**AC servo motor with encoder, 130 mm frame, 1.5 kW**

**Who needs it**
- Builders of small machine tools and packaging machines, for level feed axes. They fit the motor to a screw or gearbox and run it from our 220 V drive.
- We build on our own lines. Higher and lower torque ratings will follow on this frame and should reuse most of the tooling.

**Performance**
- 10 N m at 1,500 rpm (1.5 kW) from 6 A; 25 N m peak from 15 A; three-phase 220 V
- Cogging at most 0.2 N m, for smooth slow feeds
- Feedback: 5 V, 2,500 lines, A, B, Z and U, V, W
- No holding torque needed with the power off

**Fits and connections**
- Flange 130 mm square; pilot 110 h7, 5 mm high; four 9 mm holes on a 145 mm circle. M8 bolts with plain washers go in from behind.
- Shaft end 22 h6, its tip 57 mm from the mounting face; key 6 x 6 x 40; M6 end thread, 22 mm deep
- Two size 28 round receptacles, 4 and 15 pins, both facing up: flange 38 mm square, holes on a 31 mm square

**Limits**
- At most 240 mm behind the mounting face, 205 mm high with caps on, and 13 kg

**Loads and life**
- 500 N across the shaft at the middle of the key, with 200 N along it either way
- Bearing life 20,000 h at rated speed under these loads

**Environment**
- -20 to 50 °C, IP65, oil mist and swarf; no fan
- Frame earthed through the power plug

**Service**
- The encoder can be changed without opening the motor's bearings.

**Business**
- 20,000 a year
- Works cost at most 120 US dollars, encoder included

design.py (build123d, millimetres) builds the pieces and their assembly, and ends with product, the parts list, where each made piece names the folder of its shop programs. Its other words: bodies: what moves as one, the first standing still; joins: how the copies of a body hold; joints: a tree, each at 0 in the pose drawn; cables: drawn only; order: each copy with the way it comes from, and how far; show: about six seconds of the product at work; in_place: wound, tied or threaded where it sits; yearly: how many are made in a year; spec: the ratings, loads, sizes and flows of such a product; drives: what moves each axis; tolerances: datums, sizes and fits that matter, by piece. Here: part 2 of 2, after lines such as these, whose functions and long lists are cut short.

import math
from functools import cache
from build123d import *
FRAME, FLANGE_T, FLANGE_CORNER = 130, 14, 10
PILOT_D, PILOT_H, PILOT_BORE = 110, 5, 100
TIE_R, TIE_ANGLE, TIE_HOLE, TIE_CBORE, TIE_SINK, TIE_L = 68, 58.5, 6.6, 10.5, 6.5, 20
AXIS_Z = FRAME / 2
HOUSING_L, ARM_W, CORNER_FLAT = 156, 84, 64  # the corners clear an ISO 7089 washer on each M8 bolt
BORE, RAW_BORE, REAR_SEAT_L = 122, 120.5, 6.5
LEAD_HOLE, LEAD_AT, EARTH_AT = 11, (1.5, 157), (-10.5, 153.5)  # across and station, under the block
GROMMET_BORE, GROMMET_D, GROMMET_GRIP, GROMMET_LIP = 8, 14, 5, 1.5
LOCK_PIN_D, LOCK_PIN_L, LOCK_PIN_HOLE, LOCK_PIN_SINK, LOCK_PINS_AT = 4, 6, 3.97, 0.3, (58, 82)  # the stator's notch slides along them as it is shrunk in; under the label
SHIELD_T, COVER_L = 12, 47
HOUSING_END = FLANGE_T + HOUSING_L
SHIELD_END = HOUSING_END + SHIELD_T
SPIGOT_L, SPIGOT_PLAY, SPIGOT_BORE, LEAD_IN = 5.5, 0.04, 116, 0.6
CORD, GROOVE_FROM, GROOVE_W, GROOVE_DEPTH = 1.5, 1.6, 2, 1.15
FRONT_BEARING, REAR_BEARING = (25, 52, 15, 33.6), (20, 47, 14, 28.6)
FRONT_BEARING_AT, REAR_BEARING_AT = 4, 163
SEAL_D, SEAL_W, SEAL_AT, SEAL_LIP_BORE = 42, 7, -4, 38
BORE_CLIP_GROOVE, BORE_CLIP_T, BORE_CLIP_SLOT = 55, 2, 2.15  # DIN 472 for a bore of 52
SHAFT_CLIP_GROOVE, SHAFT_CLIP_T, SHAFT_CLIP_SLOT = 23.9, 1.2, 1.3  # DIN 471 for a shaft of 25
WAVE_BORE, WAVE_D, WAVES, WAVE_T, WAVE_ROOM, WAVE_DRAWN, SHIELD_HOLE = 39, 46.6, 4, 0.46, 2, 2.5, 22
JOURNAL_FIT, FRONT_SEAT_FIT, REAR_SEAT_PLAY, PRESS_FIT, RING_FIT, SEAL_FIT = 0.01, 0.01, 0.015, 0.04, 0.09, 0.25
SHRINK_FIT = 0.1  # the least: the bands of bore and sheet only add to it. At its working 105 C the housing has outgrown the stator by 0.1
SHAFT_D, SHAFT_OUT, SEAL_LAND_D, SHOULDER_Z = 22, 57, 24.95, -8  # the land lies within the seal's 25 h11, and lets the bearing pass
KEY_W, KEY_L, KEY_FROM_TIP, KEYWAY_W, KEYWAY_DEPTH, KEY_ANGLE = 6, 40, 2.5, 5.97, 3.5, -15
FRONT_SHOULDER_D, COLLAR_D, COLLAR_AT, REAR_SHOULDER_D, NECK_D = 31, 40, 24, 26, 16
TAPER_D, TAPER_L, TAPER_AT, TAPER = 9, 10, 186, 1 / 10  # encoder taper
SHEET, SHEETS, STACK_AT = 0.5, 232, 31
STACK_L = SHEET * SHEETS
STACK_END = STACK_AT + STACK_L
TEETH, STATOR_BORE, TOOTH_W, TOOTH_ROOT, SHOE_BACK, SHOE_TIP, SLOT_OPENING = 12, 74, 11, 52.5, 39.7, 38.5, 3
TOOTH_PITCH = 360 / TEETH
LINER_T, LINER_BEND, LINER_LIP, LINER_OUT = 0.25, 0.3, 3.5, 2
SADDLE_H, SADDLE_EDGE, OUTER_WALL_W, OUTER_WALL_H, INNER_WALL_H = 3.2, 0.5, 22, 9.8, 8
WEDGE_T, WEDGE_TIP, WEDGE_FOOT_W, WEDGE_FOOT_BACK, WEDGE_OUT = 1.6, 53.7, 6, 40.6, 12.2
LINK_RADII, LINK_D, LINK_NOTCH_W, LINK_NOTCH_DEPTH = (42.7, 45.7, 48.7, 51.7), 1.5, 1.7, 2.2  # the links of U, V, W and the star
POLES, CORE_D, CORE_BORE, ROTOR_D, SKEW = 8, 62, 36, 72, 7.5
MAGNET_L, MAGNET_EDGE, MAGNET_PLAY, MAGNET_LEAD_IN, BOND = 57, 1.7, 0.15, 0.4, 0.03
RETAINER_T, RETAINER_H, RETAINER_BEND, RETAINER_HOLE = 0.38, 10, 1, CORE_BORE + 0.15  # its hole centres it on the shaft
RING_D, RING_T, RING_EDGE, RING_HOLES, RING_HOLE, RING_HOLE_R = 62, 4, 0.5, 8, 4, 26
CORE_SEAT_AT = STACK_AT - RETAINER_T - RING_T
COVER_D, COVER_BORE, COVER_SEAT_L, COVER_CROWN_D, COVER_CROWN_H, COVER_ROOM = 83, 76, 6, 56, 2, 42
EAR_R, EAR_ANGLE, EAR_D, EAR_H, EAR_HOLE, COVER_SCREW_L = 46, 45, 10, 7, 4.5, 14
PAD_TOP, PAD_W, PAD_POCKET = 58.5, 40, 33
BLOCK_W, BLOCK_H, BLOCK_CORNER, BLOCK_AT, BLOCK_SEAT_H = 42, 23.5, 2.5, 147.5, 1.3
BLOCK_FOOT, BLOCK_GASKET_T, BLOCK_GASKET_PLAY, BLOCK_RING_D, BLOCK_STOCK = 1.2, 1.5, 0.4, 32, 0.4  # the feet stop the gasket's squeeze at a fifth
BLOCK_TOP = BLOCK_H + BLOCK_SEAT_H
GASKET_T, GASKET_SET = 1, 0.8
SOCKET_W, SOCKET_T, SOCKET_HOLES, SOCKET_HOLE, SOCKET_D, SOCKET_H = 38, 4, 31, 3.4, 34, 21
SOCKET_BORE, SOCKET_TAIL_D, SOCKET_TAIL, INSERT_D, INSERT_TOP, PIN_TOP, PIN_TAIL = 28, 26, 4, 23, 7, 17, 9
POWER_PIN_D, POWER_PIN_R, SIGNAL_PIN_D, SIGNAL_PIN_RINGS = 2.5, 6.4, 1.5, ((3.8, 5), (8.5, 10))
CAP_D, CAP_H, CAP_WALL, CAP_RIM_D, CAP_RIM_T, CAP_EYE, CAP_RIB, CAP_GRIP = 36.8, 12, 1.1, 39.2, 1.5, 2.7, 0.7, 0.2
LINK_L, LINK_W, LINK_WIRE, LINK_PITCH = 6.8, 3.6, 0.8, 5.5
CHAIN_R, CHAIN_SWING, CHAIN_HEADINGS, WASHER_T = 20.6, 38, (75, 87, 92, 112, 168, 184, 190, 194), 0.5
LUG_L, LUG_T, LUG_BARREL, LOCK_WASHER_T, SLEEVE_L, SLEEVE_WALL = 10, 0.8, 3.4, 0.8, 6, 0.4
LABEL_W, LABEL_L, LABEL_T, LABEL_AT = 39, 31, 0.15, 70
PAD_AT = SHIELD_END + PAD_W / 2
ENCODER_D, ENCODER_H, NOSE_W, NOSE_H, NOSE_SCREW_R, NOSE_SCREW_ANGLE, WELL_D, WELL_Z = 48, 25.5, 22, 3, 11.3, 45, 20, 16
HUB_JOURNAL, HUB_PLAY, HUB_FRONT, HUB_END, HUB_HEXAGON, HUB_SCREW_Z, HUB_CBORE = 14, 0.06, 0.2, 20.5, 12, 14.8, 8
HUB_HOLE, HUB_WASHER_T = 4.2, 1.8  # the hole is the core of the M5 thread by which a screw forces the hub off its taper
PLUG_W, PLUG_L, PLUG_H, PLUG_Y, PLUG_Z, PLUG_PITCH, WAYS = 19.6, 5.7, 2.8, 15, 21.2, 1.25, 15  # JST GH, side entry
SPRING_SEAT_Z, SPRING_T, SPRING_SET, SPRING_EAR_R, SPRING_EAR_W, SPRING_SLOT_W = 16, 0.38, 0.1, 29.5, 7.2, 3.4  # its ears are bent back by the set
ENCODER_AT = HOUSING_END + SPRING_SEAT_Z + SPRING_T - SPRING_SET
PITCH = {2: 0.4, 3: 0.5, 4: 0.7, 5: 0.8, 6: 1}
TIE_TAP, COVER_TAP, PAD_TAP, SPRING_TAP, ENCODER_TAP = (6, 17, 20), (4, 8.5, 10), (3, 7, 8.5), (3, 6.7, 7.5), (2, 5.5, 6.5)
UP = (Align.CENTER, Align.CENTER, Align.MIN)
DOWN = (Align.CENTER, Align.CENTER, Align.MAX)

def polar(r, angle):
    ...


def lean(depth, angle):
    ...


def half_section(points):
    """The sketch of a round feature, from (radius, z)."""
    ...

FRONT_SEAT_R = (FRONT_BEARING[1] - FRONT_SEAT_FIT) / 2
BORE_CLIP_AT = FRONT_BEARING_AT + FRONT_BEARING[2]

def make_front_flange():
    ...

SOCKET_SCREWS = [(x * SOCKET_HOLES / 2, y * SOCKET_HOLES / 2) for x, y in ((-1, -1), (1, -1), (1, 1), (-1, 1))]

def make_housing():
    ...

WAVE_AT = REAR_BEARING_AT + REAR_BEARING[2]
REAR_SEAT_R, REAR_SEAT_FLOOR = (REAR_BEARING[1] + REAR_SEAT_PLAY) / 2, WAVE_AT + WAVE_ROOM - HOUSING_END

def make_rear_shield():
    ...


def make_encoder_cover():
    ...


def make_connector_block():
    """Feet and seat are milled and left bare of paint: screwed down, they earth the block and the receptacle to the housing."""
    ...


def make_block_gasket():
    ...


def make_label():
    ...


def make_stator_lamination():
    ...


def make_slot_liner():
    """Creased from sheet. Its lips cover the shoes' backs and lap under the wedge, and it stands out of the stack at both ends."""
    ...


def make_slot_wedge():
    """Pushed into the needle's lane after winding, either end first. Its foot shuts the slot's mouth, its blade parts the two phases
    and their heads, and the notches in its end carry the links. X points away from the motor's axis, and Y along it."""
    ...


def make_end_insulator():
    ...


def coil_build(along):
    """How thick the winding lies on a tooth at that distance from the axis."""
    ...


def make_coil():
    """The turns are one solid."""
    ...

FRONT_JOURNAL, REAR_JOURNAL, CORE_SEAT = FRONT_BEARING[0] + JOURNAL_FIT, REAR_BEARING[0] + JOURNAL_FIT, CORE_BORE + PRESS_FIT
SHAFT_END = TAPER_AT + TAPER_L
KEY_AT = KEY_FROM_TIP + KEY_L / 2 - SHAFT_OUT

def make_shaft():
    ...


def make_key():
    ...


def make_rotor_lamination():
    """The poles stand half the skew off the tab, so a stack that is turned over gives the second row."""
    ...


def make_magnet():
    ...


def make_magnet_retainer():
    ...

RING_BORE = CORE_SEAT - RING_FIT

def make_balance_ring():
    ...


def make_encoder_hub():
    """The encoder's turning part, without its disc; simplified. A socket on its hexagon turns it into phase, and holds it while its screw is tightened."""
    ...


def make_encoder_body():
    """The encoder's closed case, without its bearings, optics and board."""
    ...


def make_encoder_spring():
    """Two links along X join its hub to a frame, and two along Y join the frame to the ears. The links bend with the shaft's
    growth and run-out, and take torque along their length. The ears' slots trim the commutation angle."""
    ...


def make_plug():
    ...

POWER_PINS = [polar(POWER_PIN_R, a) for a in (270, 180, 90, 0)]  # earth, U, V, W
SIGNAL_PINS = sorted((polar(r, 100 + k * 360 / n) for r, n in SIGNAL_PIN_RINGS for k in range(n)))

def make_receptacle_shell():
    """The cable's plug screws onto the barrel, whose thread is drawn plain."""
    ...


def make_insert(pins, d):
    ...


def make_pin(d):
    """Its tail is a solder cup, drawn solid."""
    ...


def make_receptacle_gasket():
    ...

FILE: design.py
def make_dust_cap():
    """Its top rests on the shell at z = 0; four ribs grip the shell, and an eye takes the chain."""
    r, skirt = CAP_D / 2, CAP_WALL - CAP_H
    with BuildPart() as cap:
        revolve(half_section([(0, 0), (r - CAP_WALL, 0), (r - CAP_WALL, skirt), (r, skirt), (r, CAP_WALL - CAP_RIM_T), (CAP_RIM_D / 2, CAP_WALL - CAP_RIM_T, 0.4), (CAP_RIM_D / 2, CAP_WALL, 0.8), (0, CAP_WALL)]), Axis.Z)
        with PolarLocations(SOCKET_D / 2 + CAP_RIB - CAP_GRIP, 4, 20):
            Cylinder(CAP_RIB, CAP_H - 3.5, align=DOWN)
        with BuildSketch(Plane.XY.offset(CAP_WALL)), Locations((0, CAP_EYE)):
            Circle(LINK_WIRE / 2)
        revolve(axis=Axis((0, 0, CAP_WALL), (1, 0, 0)), revolution_arc=180)
    return cap.part


def chain_link():
    with BuildPart() as link:
        with BuildSketch(mode=Mode.PRIVATE) as middle:
            SlotOverall(LINK_L - LINK_WIRE, LINK_W - LINK_WIRE)
        with BuildSketch(Plane.YZ), Locations(((LINK_W - LINK_WIRE) / 2, 0)):
            Circle(LINK_WIRE / 2)
        sweep(path=middle.wire())
    return link.part


def make_cap_chain():
    """From its tab under a screw, up beside the cap and over to the cap's eye. The links are one solid."""
    link, node, screw = chain_link(), Vector(CHAIN_R, 0, SOCKET_T + WASHER_T + 0.5), Vector(polar(SOCKET_HOLES / math.sqrt(2), -CHAIN_SWING))
    with BuildPart() as chain:
        with BuildSketch(Plane.XY.offset(SOCKET_T)):
            SlotCenterPoint((screw + (CHAIN_R, 0)) / 2, screw, 3.4)
            with Locations(screw):
                Circle(3.3)
                Circle(1.6, mode=Mode.SUBTRACT)
        extrude(amount=WASHER_T)
        for k, heading in enumerate(CHAIN_HEADINGS):
            x, z = polar(LINK_PITCH, heading)
            with Locations(Pos(node + Vector(x, 0, z) / 2) * Rot(0, -heading, 0) * Rot(90 * (k % 2), 0, 0)):
                add(link)
            node += Vector(x, 0, z)
    return chain.part


# ======================================================================== standard parts
def ball_track(bore, outside, width, play=0):
    """The room that the balls sweep."""
    with BuildPart() as track:
        with Locations((0, 0, width / 2)):
            Torus((bore + outside) / 4, 0.145 * (outside - bore) + play)
    return track.part


def make_inner_ring(bore, outside, width, ring):
    with BuildPart() as inner:
        revolve(half_section([(bore / 2, 0, bore / 25), (ring / 2, 0), (ring / 2, width), (bore / 2, width, bore / 25)]), Axis.Z)
        add(ball_track(bore, outside, width, 0.05), mode=Mode.SUBTRACT)
    return inner.part


def make_outer_ring(bore, outside, width, ring):
    """The outer ring with its balls and both seals as one solid."""
    inside, land, r = ring / 2 + 0.2, (outside - (ring - bore)) / 2, outside / 2
    with BuildPart() as outer:
        revolve(half_section([(inside, 0.3), (land, 0.3), (land, 0), (r, 0, bore / 25), (r, width, bore / 25), (land, width), (land, width - 0.3), (inside, width - 0.3)]), Axis.Z)
        add(ball_track(bore, outside, width))
    return outer.part


def make_circlip(groove, t, width, lug, way):
    """way: 1 on a shaft, -1 in a bore."""
    r = groove / 2
    with BuildPart() as clip:
        with BuildSketch():
            with Locations((0, -way * width / 4)):
                free = Circle(r + way * width * 3 / 4, mode=Mode.PRIVATE)
            seat = Circle(r, mode=Mode.PRIVATE)
            add(free if way > 0 else seat)
            with Locations(*(eyes := [polar(r + way * lug / 2, 90 + side * 9 * lug / math.sqrt(r)) for side in (1, -1)])):
                if way > 0:
                    Circle(lug / 2 + 0.2)
            add(seat if way > 0 else free, mode=Mode.SUBTRACT)
            with Locations(*eyes):
                Circle(lug / 2 - 0.1)
                Circle(lug / 5, mode=Mode.SUBTRACT)
            Rectangle(2 * abs(eyes[0][0]) - lug * 0.8, groove, align=(Align.CENTER, Align.MIN), mode=Mode.SUBTRACT)
        extrude(amount=t)
    return clip.part


def make_wave_spring():
    """One turn with a gap. It is 3.8 high when free, and is drawn a little into its seats."""
    angles, swing = range(5, 356, 5), (WAVE_DRAWN - WAVE_T) / 2
    rims = [Edge.make_spline([(*polar(r, a), swing * (1 - math.cos(math.radians(WAVES * a + 90)))) for a in angles]) for r in (WAVE_BORE / 2, WAVE_D / 2)]
    with BuildPart() as spring:
        add(Solid.extrude(Face.make_surface_from_curves(*rims), (0, 0, WAVE_T)))
    return spring.part


def make_shaft_seal():
    r, lip = (SEAL_D + SEAL_FIT) / 2, SEAL_LAND_D / 2
    with BuildPart() as seal:
        revolve(half_section([(r, 0.4), (r - 0.4, 0), (17, 0), (16.6, 0.6), (15.8, 0.6), (15.4, 0), (lip + 0.1, 0), (lip + 0.1, 0.6), (lip + 1.4, 1.8), (lip + 1.2, 3.2), (lip - 0.2, 4.8), (lip + 1, 6),
                              (lip + 3, 6), (lip + 3, 2), (r - 1.8, 2), (r - 1.8, SEAL_W), (r - 0.4, SEAL_W), (r, SEAL_W - 0.8)]), Axis.Z)
    return seal.part


def make_o_ring(bore):
    """For a spigot that goes into that bore; the groove stretches it a little."""
    with BuildPart() as ring:
        Torus((bore - CORD) / 2, CORD / 2)
    return ring.part


def make_cap_screw(d, length):
    head, key = {4: (7, 3), 6: (10, 5)}[d]
    with BuildPart() as screw:
        revolve(half_section([(0, -length), (0.4 * d, -length), (d / 2, 0.1 * d - length), (d / 2, 0), (head / 2, 0), (head / 2, 0.9 * d), (head / 2 - 0.08 * d, d), (0, d)]), Axis.Z)
        with BuildSketch(Plane.XY.offset(d)):
            RegularPolygon(key / 2, 6, major_radius=False)
        extrude(amount=-0.55 * d, mode=Mode.SUBTRACT)
    return screw.part


def make_pan_screw(d, length):
    head, high = {2: (4, 1.6), 3: (5.6, 2.4), 4: (8, 3.1)}[d]
    with BuildPart() as screw:
        revolve(half_section([(0, -length), (0.38 * d, -length), (d / 2, 0.12 * d - length), (d / 2, 0), (head / 2, 0), (head / 2, high, 0.55 * high), (0, high)]), Axis.Z)
        with BuildSketch(Plane.XY.offset(high)):
            Rectangle(d, 0.22 * d)
            Rectangle(0.22 * d, d)
        extrude(amount=-0.55 * high, mode=Mode.SUBTRACT)
    return screw.part


def make_washer(bore, outside, t):
    with BuildPart() as washer:
        Cylinder(outside / 2, t, align=UP)
        Hole(bore / 2)
    return washer.part


def make_dowel(d, length):
    with BuildPart() as dowel:
        Cylinder(d / 2, length, align=UP)
        chamfer(dowel.edges().filter_by(GeomType.CIRCLE), 0.1 * d)
    return dowel.part


def make_grommet():
    bore, waist, lip, under = GROMMET_BORE / 2, LEAD_HOLE / 2, GROMMET_D / 2, -GROMMET_GRIP
    with BuildPart() as grommet:
        revolve(half_section([(bore, GROMMET_LIP, 0.5), (lip, GROMMET_LIP, 1), (lip, 0), (waist, 0), (waist, under), (lip - 0.5, under), (waist - 0.3, under - GROMMET_LIP), (bore, under - GROMMET_LIP, 0.5)]), Axis.Z)
    return grommet.part


def make_earth_lug():
    with BuildPart() as lug:
        with BuildSketch():
            Circle(4)
            Rectangle(LUG_L - 2, 2.6, align=(Align.MIN, Align.CENTER))
            Circle(2.15, mode=Mode.SUBTRACT)
        extrude(amount=LUG_T)
        with Locations(Location((LUG_L, 0, LUG_BARREL / 2 + 0.1), (0, 90, 0))):
            Cylinder(LUG_BARREL / 2, 5, align=DOWN)
    return lug.part


# ======================================================================== places
MOTOR = Plane(origin=(0, 0, AXIS_Z), x_dir=(-1, 0, 0), z_dir=(0, 1, 0)).location
OVER = Rot(180, 0, 0)
ROTOR = MOTOR * Rot(0, 0, KEY_ANGLE)
ENCODER = MOTOR * Pos(0, 0, ENCODER_AT)
BLOCK = Pos(0, BLOCK_AT, FRAME + BLOCK_FOOT)
POWER = BLOCK * Pos(0, 0, BLOCK_TOP)
SIGNAL = Pos(0, PAD_AT, AXIS_Z + PAD_TOP + GASKET_SET)
# each receptacle with the screw that holds its chain
CHAINS = [(POWER, 3), (SIGNAL, 2)]
EARTH = Pos(-EARTH_AT[0], EARTH_AT[1], FRAME + LOCK_WASHER_T) * Rot(0, 0, -90)  # the washer's teeth bite through the paint under the lug


def around(frame, r, count, start, z):
    return [frame * Rot(0, 0, start + k * 360 / count) * Pos(r, 0, z) for k in range(count)]


def chain_plane(socket, screw):
    return socket * Rot(0, 0, 225 + 90 * screw + CHAIN_SWING)


def washer_places(socket, screw):
    return [socket * Pos(*at, SOCKET_T) for at in SOCKET_SCREWS if at != SOCKET_SCREWS[screw]]


def magnet_places(polarity):
    rows = ((SKEW / 2, STACK_AT + STACK_L / 2 - MAGNET_L), (-SKEW / 2, STACK_AT + STACK_L / 2))
    return [place for skew, z in rows for place in around(ROTOR, 0, POLES // 2, skew + polarity * 360 / POLES, z)]


if __name__ == "__main__":
    stator_lamination, rotor_lamination, slot_liner, coil, magnet = make_stator_lamination(), make_rotor_lamination(), make_slot_liner(), make_coil(), make_magnet()
    end_insulator, retainer, balance_ring, housing_o_ring = make_end_insulator(), make_magnet_retainer(), make_balance_ring(), make_o_ring(BORE)
    shell, power_pin, signal_pin = make_receptacle_shell(), make_pin(POWER_PIN_D), make_pin(SIGNAL_PIN_D)
    slot_wedge, stator_pin, sleeve = make_slot_wedge(), make_dowel(LOCK_PIN_D, LOCK_PIN_L), make_washer(POWER_PIN_D - PRESS_FIT, POWER_PIN_D + 2 * SLEEVE_WALL, SLEEVE_L)
    dust_cap, cap_chain, washer, bonding_washer = make_dust_cap(), make_cap_chain(), make_washer(3.2, 7, WASHER_T), make_washer(3.2, 6, WASHER_T)
    tie_screw, cover_screw = make_cap_screw(6, TIE_L), make_cap_screw(4, COVER_SCREW_L)
    block_screw, socket_screw, spring_screw, encoder_screw = make_pan_screw(3, 35), make_pan_screw(3, 10), make_pan_screw(3, 6), make_pan_screw(2, 5)
    groove_middle, half = GROOVE_FROM + GROOVE_W / 2, SHEETS // 2
    assembly = Compound(children=[
        MOTOR * make_front_flange(),  # Front flange-1
        MOTOR * Pos(0, 0, FLANGE_T) * make_housing(),  # Housing-1
        MOTOR * Pos(0, 0, HOUSING_END) * make_rear_shield(),  # Rear shield-1
        MOTOR * Pos(0, 0, SHIELD_END) * make_encoder_cover(),  # Encoder cover-1
        *[place * OVER * tie_screw for place in around(MOTOR, TIE_R, 4, TIE_ANGLE, TIE_SINK)],  # Shield screw, thread lock
        *[place * tie_screw for place in around(MOTOR, TIE_R, 4, TIE_ANGLE, SHIELD_END - TIE_SINK)],  # Shield screw, thread lock
        *[place * cover_screw for place in around(MOTOR, EAR_R, 4, EAR_ANGLE, SHIELD_END + EAR_H)],  # Cover screw, thread lock
        *[MOTOR * Pos(0, 0, z) * housing_o_ring for z in (FLANGE_T + groove_middle, HOUSING_END - groove_middle)],  # Housing O-ring
        MOTOR * Pos(0, 0, SHIELD_END + groove_middle) * make_o_ring(COVER_BORE),  # Cover O-ring-1
        MOTOR * Pos(0, 0, SEAL_AT) * make_shaft_seal(),  # Shaft seal-1
        Pos(0, LABEL_AT, FRAME) * make_label(),  # Label-1
        *[MOTOR * Pos(0, 0, STACK_AT + k * SHEET) * stator_lamination for k in range(SHEETS)],  # Stator lamination
        *[place * slot_liner for place in around(MOTOR, 0, TEETH, TOOTH_PITCH / 2, STACK_AT - LINER_OUT)],  # Slot liner
        MOTOR * Pos(0, 0, STACK_AT) * OVER * end_insulator,  # End insulator-1
        MOTOR * Pos(0, 0, STACK_END) * end_insulator,  # End insulator-2
        *[place * coil for place in around(MOTOR, 0, TEETH, 90 - TOOTH_PITCH, STACK_AT + STACK_L / 2)],  # Stator coil
        *[place * Rot(90, 0, 0) * slot_wedge for place in around(MOTOR, 0, TEETH, TOOTH_PITCH / 2, STACK_AT + STACK_L / 2)],  # Slot wedge
        *[Pos(0, at, FRAME - LOCK_PIN_SINK - LOCK_PIN_L) * stator_pin for at in LOCK_PINS_AT],  # Stator pin
        ROTOR * make_shaft(),  # Shaft-1
        ROTOR * Pos(SHAFT_D / 2 - KEYWAY_DEPTH, 0, KEY_AT) * make_key(),  # Key-1
        *[ROTOR * Pos(0, 0, STACK_AT + k * SHEET) * rotor_lamination for k in range(half)],  # Rotor lamination
        *[ROTOR * Pos(0, 0, STACK_AT + (k + 1) * SHEET) * OVER * rotor_lamination for k in range(half, SHEETS)],  # Rotor lamination
        *[place * magnet for place in magnet_places(0)],  # Rotor magnet north
        *[place * magnet for place in magnet_places(1)],  # Rotor magnet south
        ROTOR * Pos(0, 0, STACK_AT - RETAINER_T) * retainer,  # Magnet retainer-1
        ROTOR * Pos(0, 0, STACK_END + RETAINER_T) * OVER * retainer,  # Magnet retainer-2
        *[ROTOR * Pos(0, 0, z) * balance_ring for z in (CORE_SEAT_AT, STACK_END + RETAINER_T)],  # Balance ring
        MOTOR * Pos(0, 0, FRONT_BEARING_AT) * make_inner_ring(*FRONT_BEARING),  # Front bearing inner ring-1
        MOTOR * Pos(0, 0, FRONT_BEARING_AT) * make_outer_ring(*FRONT_BEARING),  # Front bearing outer ring-1
        MOTOR * Pos(0, 0, REAR_BEARING_AT) * make_inner_ring(*REAR_BEARING),  # Rear bearing inner ring-1
        MOTOR * Pos(0, 0, REAR_BEARING_AT) * make_outer_ring(*REAR_BEARING),  # Rear bearing outer ring-1
        MOTOR * Pos(0, 0, BORE_CLIP_AT) * make_circlip(BORE_CLIP_GROOVE, BORE_CLIP_T, 4.7, 6.7, -1),  # Bore circlip-1
        ROTOR * Pos(0, 0, FRONT_BEARING_AT - SHAFT_CLIP_T) * make_circlip(SHAFT_CLIP_GROOVE, SHAFT_CLIP_T, 3, 4.4, 1),  # Shaft circlip-1
        MOTOR * Pos(0, 0, WAVE_AT + (WAVE_ROOM - WAVE_DRAWN) / 2) * make_wave_spring(),  # Wave spring-1
        ENCODER * make_encoder_body(),  # Encoder body-1
        ROTOR * Pos(0, 0, ENCODER_AT) * make_encoder_hub(),  # Encoder hub-1
        ROTOR * Pos(0, 0, ENCODER_AT + HUB_SCREW_Z) * make_washer(4.4, 7.6, HUB_WASHER_T),  # Hub lock washer-1
        ROTOR * Pos(0, 0, ENCODER_AT + HUB_SCREW_Z + HUB_WASHER_T) * cover_screw,  # Hub screw-1
        ENCODER * Pos(0, 0, -SPRING_T) * make_encoder_spring(),  # Encoder spring-1
        *[place * OVER * encoder_screw for place in around(ENCODER, NOSE_SCREW_R, 4, NOSE_SCREW_ANGLE, -SPRING_T)],  # Encoder screw, thread lock
        *[place * spring_screw for place in around(ENCODER, SPRING_EAR_R, 2, 0, WASHER_T)],  # Spring screw, thread lock
        ENCODER * Pos(0, PLUG_Y, PLUG_Z) * make_plug(),  # Harness plug-1
        Pos(-LEAD_AT[0], LEAD_AT[1], FRAME) * make_grommet(),  # Grommet-1
        EARTH * make_earth_lug(),  # Earth lug-1
        EARTH * Pos(0, 0, -LOCK_WASHER_T) * make_washer(4.3, 8, LOCK_WASHER_T),  # Earth washer-1
        EARTH * Pos(0, 0, LUG_T) * make_pan_screw(4, 6),  # Earth screw-1
        BLOCK * Pos(0, 0, -(BLOCK_FOOT + BLOCK_GASKET_T) / 2) * make_block_gasket(),  # Block gasket-1
        BLOCK * make_connector_block(),  # Connector block-1
        POWER * Pos(0, 0, -GROOVE_DEPTH / 2) * make_o_ring(BLOCK_RING_D),  # Receptacle O-ring-1
        SIGNAL * Pos(0, 0, -(GASKET_SET + GASKET_T) / 2) * make_receptacle_gasket(),  # Receptacle gasket-1
        POWER * shell,  # Power receptacle-1
        POWER * make_insert(POWER_PINS, POWER_PIN_D),  # Power insert-1
        *[POWER * Pos(at) * power_pin for at in POWER_PINS],  # Power pin
        *[POWER * Pos(*at, -SOCKET_TAIL - SLEEVE_L) * sleeve for at in POWER_PINS],  # Pin sleeve
        SIGNAL * shell,  # Encoder receptacle-1
        SIGNAL * make_insert(SIGNAL_PINS, SIGNAL_PIN_D),  # Signal insert-1
        *[SIGNAL * Pos(at) * signal_pin for at in SIGNAL_PINS],  # Signal pin
        *[place * bonding_washer for place in washer_places(*CHAINS[0])],  # Bonding washer
        *[place * washer for place in washer_places(*CHAINS[1]) + around(ENCODER, SPRING_EAR_R, 2, 0, 0)],  # Washer
        *[POWER * Pos(*at, SOCKET_T + WASHER_T) * block_screw for at in SOCKET_SCREWS],  # Block screw, thread lock
        *[SIGNAL * Pos(*at, SOCKET_T + WASHER_T) * socket_screw for at in SOCKET_SCREWS],  # Receptacle screw, thread lock
        *[chain_plane(*chain) * Pos(0, 0, SOCKET_H) * dust_cap for chain in CHAINS],  # Dust cap
        *[chain_plane(*chain) * cap_chain for chain in CHAINS],  # Cap chain
    ])


# ======================================================================== wiring
def lead(d, colour, frame, *points):
    """A wire on the frame through (place, direction), both given in that frame."""
    return {"d": d, "finish": f"{colour} plastic", "through": [["frame", (frame * Pos(at)).position, (frame * Pos(way)).position - frame.position] for at, way in points]}


def coil_head(r, angle):
    """A point on the rear head of the nearest coil."""
    off = (angle + TOOTH_PITCH / 2) % TOOTH_PITCH - TOOTH_PITCH / 2
    return (*polar(r, angle), STACK_END + SADDLE_H + coil_build(polar(r, off)[0]))


def coil_link(colour, r, start, end):
    """A sleeved link that leaves one coil's head, lies in the notches of the wedges that it crosses, and comes down on another."""
    run = [((*polar(r, a), LINK_RUN_Z), (*polar(1, a + 90), 0)) for a in range(start + 15, end, 15)]
    return lead(LINK_D, colour, MOTOR, (coil_head(r, start + 2), (*polar(1, start + 92), 0.4)), *run, (coil_head(r, end - 2), (*polar(1, end + 88), -0.4)))


def bent(corners, radius):
    """The places and directions of a wire that runs by those corners, each bent to that radius."""
    corners = [Vector(c) for c in corners]
    ways = [(b - a).normalized() for a, b in zip(corners, corners[1:])]
    points = [(corners[0], ways[0])]
    for corner, before, after in zip(corners[1:], ways, ways[1:]):
        reach = lean(radius, before.get_angle(after) / 2)
        points += [(corner - before * reach, before), (corner + after * reach, after)]
    points.append((corners[-1], ways[-1]))
    return [point for point, following in zip(points, points[1:]) if (following[0] - point[0]).length > 0.7] + points[-1:]


def spare_loop(start, loop, pin):
    """From its start on the block's floor, round the block's room and up into a solder cup: enough wire to solder with the receptacle lifted off."""
    *corners, rise = loop
    return bent([*start, *corners, (*pin, rise), (*pin, POWER_CUP_Z)], LEAD_BEND)


def phase_lead(colour, pin, across, behind, rise, loop, coil_angle):
    """From the first coil of a phase up through the grommet to its pin."""
    x, y, side = across - LEAD_AT[0], LEAD_AT[1] + behind - BLOCK_AT, (coil_angle > 90) - (coil_angle < 90)
    land = (BLOCK_FLOOR.inverse() * MOTOR * Pos(coil_head(LEAD_LAND_R, coil_angle))).position
    over_wedge = [((x + 7 * side, LEAD_RUN_Z - BLOCK_AT, -14), (-side, 0, 0.7))] if side else []
    inside = [(land, (-0.8 * side, 0.7, 0.5)), *over_wedge, ((x, y, -GROMMET_GRIP), (0, 0, 1))]
    return lead(2, colour, BLOCK_FLOOR, *inside, *spare_loop([(x, y, 0.5), (x, y, rise)], loop, pin))


def signal_wire(k, colour):
    """From way k of the plug to its solder cup, by a loop behind the encoder that lets the cover be drawn off."""
    x, (across, along) = (WAYS // 2 - k) * PLUG_PITCH, SIGNAL_PINS[k]
    plug, down, up = ENCODER_AT + PLUG_Z, ENCODER_AT + PLUG_Z + 2 * WIRE_BEND, ENCODER_AT + PLUG_Z + 4 * WIRE_BEND
    loop = [(x, PLUG_Y + PLUG_L, plug), (x, LOOP_TOP, plug), (x, LOOP_TOP, down), (x, LOOP_BOTTOM, down), (x, LOOP_BOTTOM, up), (x, LOOP_TOP, up)]
    return lead(1, colour, MOTOR, *bent([*loop, (-across, FAN_TOP, PAD_AT + along), (-across, PAD_TOP + GASKET_SET - PIN_TAIL, PAD_AT + along)], WIRE_BEND))


LINK_RUN_Z = STACK_END + WEDGE_OUT - LINK_NOTCH_DEPTH + LINK_NOTCH_W / 2
LEAD_RUN_Z, LEAD_LAND_R, LEAD_BEND = 160.6, 48, 6.3
WIRE_BEND, LOOP_TOP, LOOP_BOTTOM, FAN_TOP = 3.3, 25.5, -20, 42
BLOCK_FLOOR, POWER_CUP_Z = Pos(0, BLOCK_AT, FRAME), BLOCK_FOOT + BLOCK_TOP - PIN_TAIL
LUG_END = (BLOCK_FLOOR.inverse() * EARTH * Pos(LUG_L, 0, LUG_BARREL / 2 + 0.1)).position
PHASES = list(zip(("red", "yellow", "blue"), LINK_RADII, (60, 90, 120)))  # sleeve, radius of its links, angle of its first coil
SIGNAL_COLOURS = ("grey", "red", "black", "blue", "green", "yellow", "blue", "green", "yellow", "brown", "grey", "white", "brown", "grey", "white")
wiring = [
    phase_lead("red", POWER_PINS[1], -2.1, 1.5, 7, [(-18, -1, 8), (-7, -11, 23), (3, -13, 9), 5], 60),
    phase_lead("yellow", POWER_PINS[2], 0, 2.8, 16, [(-12, 2, 20), (-3, -10, 10), (3, 2, 7), 13], 90),
    phase_lead("blue", POWER_PINS[3], 2.1, 1.5, 14, [(-14, 1, 9), (-10, -11, 12), (5, -14, 7), 9], 120),
    lead(2, "green", BLOCK_FLOOR, *spare_loop([LUG_END, LUG_END - (0, 7, 0)], [(-11.4, -14.6, 10), (-13, 0, 2), (-4, 7, 7), 12], POWER_PINS[0])),
    *[coil_link(colour, r, first + 90 * k, first + 90 * (k + 1)) for colour, r, first in PHASES for k in range(3)],
    *[coil_link("white", LINK_RADII[3], last, last + 30) for last in (330, 360)],
    *[signal_wire(k, colour) for k, colour in enumerate(SIGNAL_COLOURS)],
]


# ======================================================================== product
def copies(name, count, first=1):
    return [f"{name}-{k}" for k in range(first, first + count)]


def made(name, material, finish, **more):
    return {name: {"folder": name.lower().replace(" ", "_"), "material": material, "finish": finish, **more}}


def bought(name, what, material, finish, **more):
    return {name: {"bought": what, "material": material, "finish": finish, **more}}


def put(names, way=None, travel=20):
    return {"put": [names] if isinstance(names, str) else names, **({"from": way, "travel": travel} if way else {})}


def stack(name, sheets):
    return {"group": name, "steps": [put(sheets[0]), *[put(sheet, REAR, 2) for sheet in sheets[1:]]]}


def joined(these, those, how):
    return [[a, b, how] for a in these for b in those]


def spigot_land(d, z, way):
    return [(d - SPIGOT_PLAY) / 2, 0, z + way * GROOVE_FROM / 2]


def spigot_fits(d, z, way, size):
    """The bands of a spigot and of its O-ring groove's floor."""
    return [{"at": spigot_land(d, z, way), "size": size, "ra": 1.6}, {"at": [d / 2 - GROOVE_DEPTH, 0, z + way * (GROOVE_FROM + GROOVE_W / 2)], "size": "h9", "ra": 1.6}]


FRONT, REAR, TOP = [0, -1, 0], [0, 1, 0], [0, 0, 1]
STATOR_SHEETS, ROTOR_SHEETS = copies("Stator lamination", SHEETS), copies("Rotor lamination", SHEETS)
ROTOR_ROWS = ROTOR_SHEETS[:SHEETS // 2], ROTOR_SHEETS[SHEETS // 2:]
MAGNET_ROWS = [copies("Rotor magnet north", POLES // 2, first) + copies("Rotor magnet south", POLES // 2, first) for first in (1, POLES // 2 + 1)]
COILS, LINERS, WEDGES, SLEEVES = copies("Stator coil", TEETH), copies("Slot liner", TEETH), copies("Slot wedge", TEETH), copies("Pin sleeve", 4)
POWER_UNIT, SIGNAL_UNIT = ["Power receptacle-1", "Power insert-1", *copies("Power pin", 4)], ["Encoder receptacle-1", "Signal insert-1", *copies("Signal pin", WAYS)]
POWER_SOCKET, SIGNAL_SOCKET = "round flange receptacle, size 28, 4 pins, 500 V 25 A, IP65", "round flange receptacle, size 28, 15 pins, 250 V 5 A, IP65"
ENCODER_UNIT = "hollow-shaft servo encoder, size 48, taper 9 1:10, 2500 lines with 8-pole UVW, RS-422, 5 V 250 mA, -30 to 115 C"
FRONT_BEARING_UNIT, REAR_BEARING_UNIT = "BEARING 6205 2RS C3", "BEARING 6204 2RS C3"
MAGNET = "neodymium arc magnet N38SH, 23.3 x 57 x 5, {} pole outward"

product = {
    "name": "AC servo motor with encoder, 130 mm frame",
    "yearly": 20000,
    "pieces": {
        **made("Front flange", "aluminium A380", "aluminium", inside="black paint"),  # painted black, edges and recess too; only its turned faces are bright
        **made("Housing", "aluminium 6063-T6", "black paint"),
        **made("Rear shield", "aluminium A380", "black paint"),
        **made("Encoder cover", "aluminium A380", "black paint"),
        **made("Connector block", "aluminium A380", "black paint"),
        **made("Block gasket", "rubber NBR", "black rubber"),
        **made("Shaft", "steel C45", "steel"),
        **made("Stator lamination", "electrical steel M400-50A", "steel"),
        **made("Slot wedge", "PA6-GF30 V0", "#d9c98c plastic"),
        **made("End insulator", "PA6-GF30 V0", "#d9c98c plastic"),
        **made("Rotor lamination", "electrical steel M400-50A", "steel"),
        **made("Magnet retainer", "stainless steel 304", "stainless steel"),
        **made("Balance ring", "aluminium 6061-T6", "aluminium"),
        **made("Encoder spring", "stainless spring steel 301", "stainless steel", flexible=True),
        **bought("Stator coil", "enamelled copper wire 1.06 mm class F, wound as a coil of 34 turns", "copper", "copper", grams=75),  # only the wire is bought, and is wound on the tooth
        # only the strip is bought, and is creased and cut as it goes into the slot
        **bought("Slot liner", "class F slot insulation NMN 0.25 x 120, aramid paper on both faces of a polyester film", "aramid paper", "white plastic", grams=1.6, flexible=True),
        **bought("Rotor magnet north", MAGNET.format("north"), "neodymium", "nickel", grams=41),
        **bought("Rotor magnet south", MAGNET.format("south"), "neodymium", "nickel", grams=41),
        **bought("Front bearing inner ring", FRONT_BEARING_UNIT, "bearing steel 100Cr6", "steel", grams=38),
        **bought("Front bearing outer ring", FRONT_BEARING_UNIT, "bearing steel 100Cr6", "steel", grams=90),
        **bought("Rear bearing inner ring", REAR_BEARING_UNIT, "bearing steel 100Cr6", "steel", grams=29),
        **bought("Rear bearing outer ring", REAR_BEARING_UNIT, "bearing steel 100Cr6", "steel", grams=77),
        **bought("Bore circlip", "circlip DIN 472 52 x 2", "spring steel", "blackened steel", flexible=True),
        **bought("Shaft circlip", "circlip DIN 471 25 x 1.2", "spring steel", "blackened steel", flexible=True),
        **bought("Wave spring", "wave spring for a bearing of 47, 39 x 46.6 x 0.46, four waves, free height 3.8, 130 N at 2", "spring steel", "blackened steel", flexible=True),
        **bought("Shaft seal", "radial shaft lip seal TC 25 x 42 x 7 NBR", "rubber NBR", "black rubber", grams=9),
        **bought("Housing O-ring", "ORING 119x1.5", "rubber NBR", "black rubber"),
        **bought("Cover O-ring", "ORING 73x1.5", "rubber NBR", "black rubber"),
        **bought("Receptacle O-ring", "ORING 29x1.5", "rubber NBR", "black rubber"),
        **bought("Key", "parallel key DIN 6885 A 6 x 6 x 40", "steel C45", "steel"),
        "Stator pin": {"bought": "ISO2338 4x6"},
        # thread lock also seals the screws that go through the housing's wall
        "Shield screw, thread lock": {"bought": "ISO4762 M6x20", "finish": "blackened steel"},
        "Cover screw, thread lock": {"bought": "ISO4762 M4x14", "finish": "blackened steel"},
        "Hub screw": {"bought": "ISO4762 M4x14", "finish": "blackened steel"},
        "Block screw, thread lock": {"bought": "ISO7045 M3x35", "finish": "blackened steel"},
        "Receptacle screw, thread lock": {"bought": "ISO7045 M3x10", "finish": "blackened steel"},
        "Washer": {"bought": "ISO7089 M3", "finish": "blackened steel"},
        "Spring screw, thread lock": {"bought": "ISO7045 M3x6"},
        "Encoder screw, thread lock": {"bought": "ISO7045 M2x5"},
        "Earth screw": {"bought": "ISO7045 M4x6"},
        **bought("Hub lock washer", "wedge-locking washer pair DIN 25201 for M4", "spring steel", "zinc steel"),  # it holds the hub's screw whichever way the shaft turns
        **bought("Earth washer", "serrated lock washer DIN 6798 A 4.3", "spring steel", "zinc steel"),
        **bought("Bonding washer", "serrated lock washer DIN 6798 A 3.2", "spring steel", "blackened steel"),
        **bought("Pin sleeve", "heat-shrink sleeve 4.8/2.4 x 6, 600 V 175 C", "rubber FKM", "black rubber"),
        **bought("Grommet", "cable grommet for a hole of 11, bore 8, wall 5", "silicone", "black rubber"),
        **bought("Earth lug", "crimp ring terminal M4 for 0.5 to 1.5 mm2", "copper", "tin"),
        **bought("Encoder body", ENCODER_UNIT, "aluminium 6061-T6", "aluminium", grams=80, threads=[
            {"male": False, "d": 2, "pitch": PITCH[2], "from": [*at, 0], "to": [*at, ENCODER_TAP[1]]} for at in (polar(NOSE_SCREW_R, NOSE_SCREW_ANGLE + 90 * k) for k in range(4))]),
        **bought("Encoder hub", ENCODER_UNIT, "stainless steel 303", "stainless steel", grams=18),
        **bought("Harness plug", "JST GH keyed plug GHR-15V-S with crimp contacts, 50 V 1 A", "PBT-GF30", "white plastic", grams=0.5),
        **bought("Power receptacle", POWER_SOCKET, "aluminium A380", "black paint"),  # its flange's underside is bare, for earthing
        **bought("Power insert", POWER_SOCKET, "PBT-GF30 V0", "black plastic"),
        **bought("Power pin", POWER_SOCKET, "brass C360", "silver"),
        **bought("Encoder receptacle", SIGNAL_SOCKET, "aluminium A380", "black paint"),
        **bought("Signal insert", SIGNAL_SOCKET, "PBT-GF30 V0", "black plastic"),
        **bought("Signal pin", SIGNAL_SOCKET, "brass C360", "gold"),
        **bought("Receptacle gasket", "flange gasket for a size 28 receptacle, 1 mm NBR", "rubber NBR", "black rubber"),
        **bought("Dust cap", "push-on dust cap for a size 28 receptacle", "LDPE", "#b4c0c8 plastic", flexible=True),
        **bought("Cap chain", "keeper chain for a dust cap, links of 0.8 wire, with an end tab for an M3 screw", "stainless steel 304", "nickel", flexible=True),  # it hangs in loose links
        **bought("Label", "self-adhesive polyester rating label 39 x 31", "PET", "white plastic"),
    },
    "bodies": {
        "frame": ["Housing-1"],
        "rotor": ["Shaft-1", "Key-1", *ROTOR_SHEETS, *MAGNET_ROWS[0], *MAGNET_ROWS[1], *copies("Magnet retainer", 2), *copies("Balance ring", 2), "Front bearing inner ring-1",
                  "Rear bearing inner ring-1", "Shaft circlip-1", "Encoder hub-1", "Hub lock washer-1", "Hub screw-1"],
    },

    "joins": [
        # stator: sheets bonded by their varnish into one stack, the housing shrunk over it, the winding set in resin
        *[[a, b, "glue"] for sheets in (STATOR_SHEETS, *ROTOR_ROWS) for a, b in zip(sheets, sheets[1:])],
        [STATOR_SHEETS[SHEETS // 2], "Housing-1", "press"],
        *joined(copies("Stator pin", 2), ["Housing-1"], "press"), ["Grommet-1", "Housing-1", "snap"],
        ["End insulator-1", STATOR_SHEETS[0], "glue"], ["End insulator-2", STATOR_SHEETS[-1], "glue"], *joined(COILS, copies("End insulator", 2), "glue"),
        *[[LINERS[k], COILS[k - 2], "glue"] for k in range(TEETH)], *[[wedge, liner, "glue"] for wedge, liner in zip(WEDGES, LINERS)],
        *joined([*ROTOR_SHEETS[5::10], *copies("Balance ring", 2), "Key-1", "Front bearing inner ring-1", "Rear bearing inner ring-1"], ["Shaft-1"], "press"),
        *[join for magnets, sheets in zip(MAGNET_ROWS, ROTOR_ROWS) for join in joined(magnets, sheets[5:-5:10], "glue")],
        *[join for magnets, retainer in zip(MAGNET_ROWS, copies("Magnet retainer", 2)) for join in joined(magnets, [retainer], "glue")],
        ["Shaft circlip-1", "Shaft-1", "snap"], ["Bore circlip-1", "Front flange-1", "snap"], *joined(["Front bearing outer ring-1", "Shaft seal-1"], ["Front flange-1"], "press"),
        ["Harness plug-1", "Encoder body-1", "press"],  # the plug is pushed in and latches
        # outside
        *[[part, insert, "press"] for shell, insert, *pins in (POWER_UNIT, SIGNAL_UNIT) for part in (shell, *pins)],
        *[[sleeve, pin, "press"] for sleeve, pin in zip(SLEEVES, POWER_UNIT[2:])],
        ["Label-1", "Housing-1", "glue"], ["Dust cap-1", "Power receptacle-1", "press"], ["Dust cap-2", "Encoder receptacle-1", "press"],
    ],
    "joints": [{"name": "shaft", "type": "hinge", "on": "frame", "moves": "rotor", "at": [0, 0, AXIS_Z], "axis": FRONT}],
    "drives": [{"joint": "shaft", "by": [COILS[0], MAGNET_ROWS[0][0]], "rated": 10, "peak": 25, "speed": 9000, "brake": False}],
    # Motor rail: three-phase 220 V from the cabinet's servo drive, 6 A rated and 15 A peak, on power pins 2, 3 and 4 (25 A);
    #   three leads of 1 mm2 in 0.35 of FEP (600 V, 200 C) reach coils 1, 2 and 3, links put four coils in series to a phase, and coils 10, 11 and 12 end in the star.
    # Earth: power pin 1, by a lead of 1 mm2 to the lug under its own screw on the housing. The block stands on bare feet on bare patches of the housing,
    #   the receptacle on the block's bare seat, and serrated washers bond its shell to the screws as well.
    # Encoder rail: 5 V, 0.3 A from the drive on signal pins 2 and 3, by the harness to the encoder's socket.
    # Feedback: A, B, Z and U, V, W as RS-422 pairs on signal pins 4 to 15, to the drive's encoder input; pin 1 is the shield.
    # There is no brake or fan; the stop button and its contactor are in the cabinet, ahead of the drive.
    "cables": wiring,
    "order": [
        stack("stator core", STATOR_SHEETS),
        # the coils are needle-wound; with wedges and links in place, the stator is dipped in class F resin and baked
        {"group": "stator", "steps": [
            put("@stator core"), put(LINERS, REAR, STACK_L + 10), put("End insulator-1", FRONT), put("End insulator-2", REAR), {"put": COILS, "in_place": "wound"}, put(WEDGES, FRONT, STACK_L + 30)]},
        stack("front core", ROTOR_ROWS[0]),
        stack("rear core", ROTOR_ROWS[1]),
        {"group": "rotor", "steps": [
            put("Shaft-1"), put("Balance ring-1", REAR, 176), put("Magnet retainer-1", REAR, 176), put("@front core", REAR, 176), put(MAGNET_ROWS[0], REAR, 68),
            put("@rear core", REAR, 118), put(MAGNET_ROWS[1], REAR, 68), put("Magnet retainer-2", REAR, 65), put("Balance ring-2", REAR, 55),
            put(["Rear bearing inner ring-1", "Rear bearing outer ring-1"], REAR, 40)]},
        {"group": "drive end", "steps": [
            put("Front flange-1"), put(["Front bearing inner ring-1", "Front bearing outer ring-1"], REAR, 25), put("Bore circlip-1", REAR, 10), put("Housing O-ring-1", REAR, 15),
            put("@rotor", REAR, 90), put("Shaft circlip-1", FRONT, 70), put("Shaft seal-1", FRONT, 70)]},
        {"group": "rear end", "steps": [put("Rear shield-1"), put("Wave spring-1", FRONT, 25), put("Housing O-ring-2", FRONT, 15), put("Cover O-ring-1", REAR, 10)]},
        {"group": "encoder", "steps": [put(["Encoder body-1", "Encoder hub-1"]), put("Encoder spring-1", FRONT, 10), put(copies("Encoder screw, thread lock", 4), FRONT, 10)]},
        {"group": "power socket", "steps": [put(POWER_UNIT), put(SLEEVES, [0, 0, -1], 10)]},
        # the harness is soldered to its receptacle on the bench, and its plug goes down through the pad
        {"group": "cover", "steps": [
            put("Encoder cover-1"), put("Receptacle gasket-1", TOP, 15), put(SIGNAL_UNIT, TOP), put([*copies("Washer", 3), "Cap chain-2"], TOP, 25), put(copies("Receptacle screw, thread lock", 4), TOP, 35)]},
        put("Housing-1"), put(copies("Stator pin", 2), TOP, 10), put("@stator", FRONT, 151), put("Grommet-1", TOP, 10),
        put("@drive end", FRONT, 191), put(copies("Shield screw, thread lock", 4), FRONT, 30), put("@rear end", REAR, 40), put(copies("Shield screw, thread lock", 4, 5), REAR, 30),
        put("Earth washer-1", TOP, 10), put("Earth lug-1", TOP, 10), put("Earth screw-1", TOP, 15), put("Block gasket-1", TOP, 10), put("Connector block-1", TOP, 10),
        put("Receptacle O-ring-1", TOP, 10), put("@power socket", TOP), put([*copies("Bonding washer", 3), "Cap chain-1"], TOP, 25), put(copies("Block screw, thread lock", 4), TOP, 55),
        # phasing: direct current holds the rotor; the hub is turned by its hexagon to the index and tightened to 1.5 N m;
        # then the body is turned in the spring's slots to the edge of U, and locked
        put("@encoder", REAR), put("Hub lock washer-1", REAR, 15), put("Hub screw-1", REAR, 30), put(copies("Washer", 2, 4), REAR, 35), put(copies("Spring screw, thread lock", 2), REAR, 35),
        # the harness's loop lets the cover stand 100 off while the plug is pushed in
        put("Harness plug-1", TOP, 12), put("@cover", REAR, 40), put(copies("Cover screw, thread lock", 4), REAR, 55),
        put("Key-1", (ROTOR * Pos(1, 0, 0)).position - ROTOR.position, 10), put("Label-1", TOP, 5), put(copies("Dust cap", 2), TOP, 15),
    ],
    # Spigots and seats hold the rotor within 0.1 of the stator's axis; the faces' places hold the wave spring's room between 1.6 and 2.6.
    "tolerances": {
        "Front flange": {"general": "ISO 2768-mK", "datums": [[0, 2 - FRAME / 2, FLANGE_T], spigot_land(BORE, FLANGE_T, 1)], "features": [
            *spigot_fits(BORE, FLANGE_T, 1, "h6"), {"at": [PILOT_D / 2, 0, -2], "size": "h7", "position": 0.04, "ra": 1.6}, {"at": [FRAME / 2 - 3, 0, 0], "place": 0.05},
            {"at": [FRONT_SEAT_R, 0, FRONT_BEARING_AT + 7], "size": [-0.005, 0.014], "position": 0.03, "ra": 0.8},  # 52 K6
            {"at": [FRONT_SEAT_R - 2, 0, FRONT_BEARING_AT], "place": 0.05}, {"at": [SEAL_D / 2, 0, 0], "size": "H8"}]},
        "Housing": {"general": "ISO 2768-mK", "datums": [[0, 2 - FRAME / 2, 0], [BORE / 2, 0, 60]], "features": [
            {"at": [BORE / 2, 0, 60], "size": [-0.04, 0], "ra": 1.6}, {"at": [BORE / 2, 0, HOUSING_L - 3], "size": [-0.04, 0], "position": 0.04, "ra": 1.6},  # 122 M7
            {"at": [0, 2 - FRAME / 2, HOUSING_L], "place": 0.1}, *[{"at": [0, FRAME / 2 - 2, at - FLANGE_T], "size": "H7"} for at in LOCK_PINS_AT]]},
        "Rear shield": {"general": "ISO 2768-mK", "datums": [[FRAME / 2 - 2, 0, 0], spigot_land(BORE, 0, -1)], "features": [
            *spigot_fits(BORE, 0, -1, "h6"), *spigot_fits(COVER_BORE, SHIELD_T, 1, "h7"),
            {"at": [REAR_SEAT_R, 0, 0], "size": "JS6", "position": 0.03, "ra": 0.8}, {"at": [REAR_SEAT_R - 2, 0, REAR_SEAT_FLOOR], "place": 0.05}]},
        "Encoder cover": {"general": "ISO 2768-mK", "datums": [[0, -COVER_BORE / 2 - 2, 0], [COVER_BORE / 2, 0, 3]], "features": [{"at": [COVER_BORE / 2, 0, 3], "size": "H8", "ra": 1.6}]},
        "Connector block": {"general": "ISO 2768-mK", "datums": [[BLOCK_W / 2 - 2, BLOCK_W / 2 - 2, -BLOCK_FOOT]], "features": [
            {"at": [BLOCK_W / 2 - 2, 0, 0], "place": 0.15}, {"at": [SOCKET_W / 2 - 1.5, 0, BLOCK_TOP], "place": 0.1}, {"at": [BLOCK_RING_D / 2 - 1, 0, BLOCK_TOP - GROOVE_DEPTH], "place": 0.05}]},
        # the blanking die is made to the least size and wears larger: the stator is 0.10 to 0.25 tight, and the rotor core tight at either limit
        "Stator lamination": {"features": [{"at": [(BORE + SHRINK_FIT) / 2, 0, SHEET / 2], "size": [0, 0.11]}]},
        "Rotor lamination": {"features": [{"at": [-CORE_BORE / 2, 0, SHEET / 2], "size": [-0.04, 0.03]}]},
        # the aluminium outgrows the shaft, and only its fit holds the rear ring: the widest bore still grips on the hot rotor
        "Balance ring": {"general": "ISO 2768-mK", "features": [{"at": [RING_BORE / 2, 0, RING_T / 2], "size": "H7", "ra": 1.6}]},
        "Shaft": {"general": "ISO 2768-mK", "datums": [[FRONT_JOURNAL / 2, 0, FRONT_BEARING_AT + 7], [REAR_JOURNAL / 2, 0, REAR_BEARING_AT + 7], [FRONT_SHOULDER_D / 2 - 1, 0, BORE_CLIP_AT]], "features": [
            {"at": [-SHAFT_D / 2, 0, KEY_AT], "size": "h6", "position": 0.02, "ra": 0.8}, {"at": [SEAL_LAND_D / 2, 0, 0], "size": "h8", "ra": 0.4},
            {"at": [-CORE_SEAT / 2, 0, STACK_AT + STACK_L / 2], "size": "js5", "position": 0.02, "ra": 0.8},
            {"at": [FRONT_JOURNAL / 2, 0, FRONT_BEARING_AT + 7], "size": [-0.008, 0.001], "ra": 0.4},  # 25 k5
            {"at": [REAR_JOURNAL / 2, 0, REAR_BEARING_AT + 7], "size": [-0.008, 0.001], "position": 0.02, "ra": 0.4},  # 20 k5
            {"at": [REAR_SHOULDER_D / 2 - 1, 0, REAR_BEARING_AT], "place": 0.1}, {"at": [TAPER_D / 2 - 1.2, 0, SHAFT_END], "place": 0.1},
            # the taper's gauge diameter, ground in one plunge with the cone: the hub seats within 0.15 of its place
            {"at": [TAPER_D / 2, 0, TAPER_AT - 1], "size": "js6", "position": 0.015, "ra": 0.8}]},
    },
    "show": [{"move": {"shaft": 90}, "seconds": 1}, {"move": {"shaft": -180}, "seconds": 1.2}, {"move": {"shaft": 1260}, "seconds": 2.6, "steady": True}, {"move": {"shaft": 1440}, "seconds": 1.2}],
    "spec": {
        "size": [FRAME, SHAFT_OUT + SHIELD_END + COVER_L, None], "grams": 12800, "volts": 220, "watts": 1500, "ip": 65, "rpm": 1500, "celsius": [-20, 50],
        "mates": [["Front flange-1", "PCD 145"], ["Shaft-1", "M6"]],
        "loads": [{"joint": "shaft", "newton_metres": 25}, {"on": "Shaft-1", "newtons": 500, "way": [0, 0, -1], "at": [0, KEY_AT, AXIS_Z]}],
    },
}
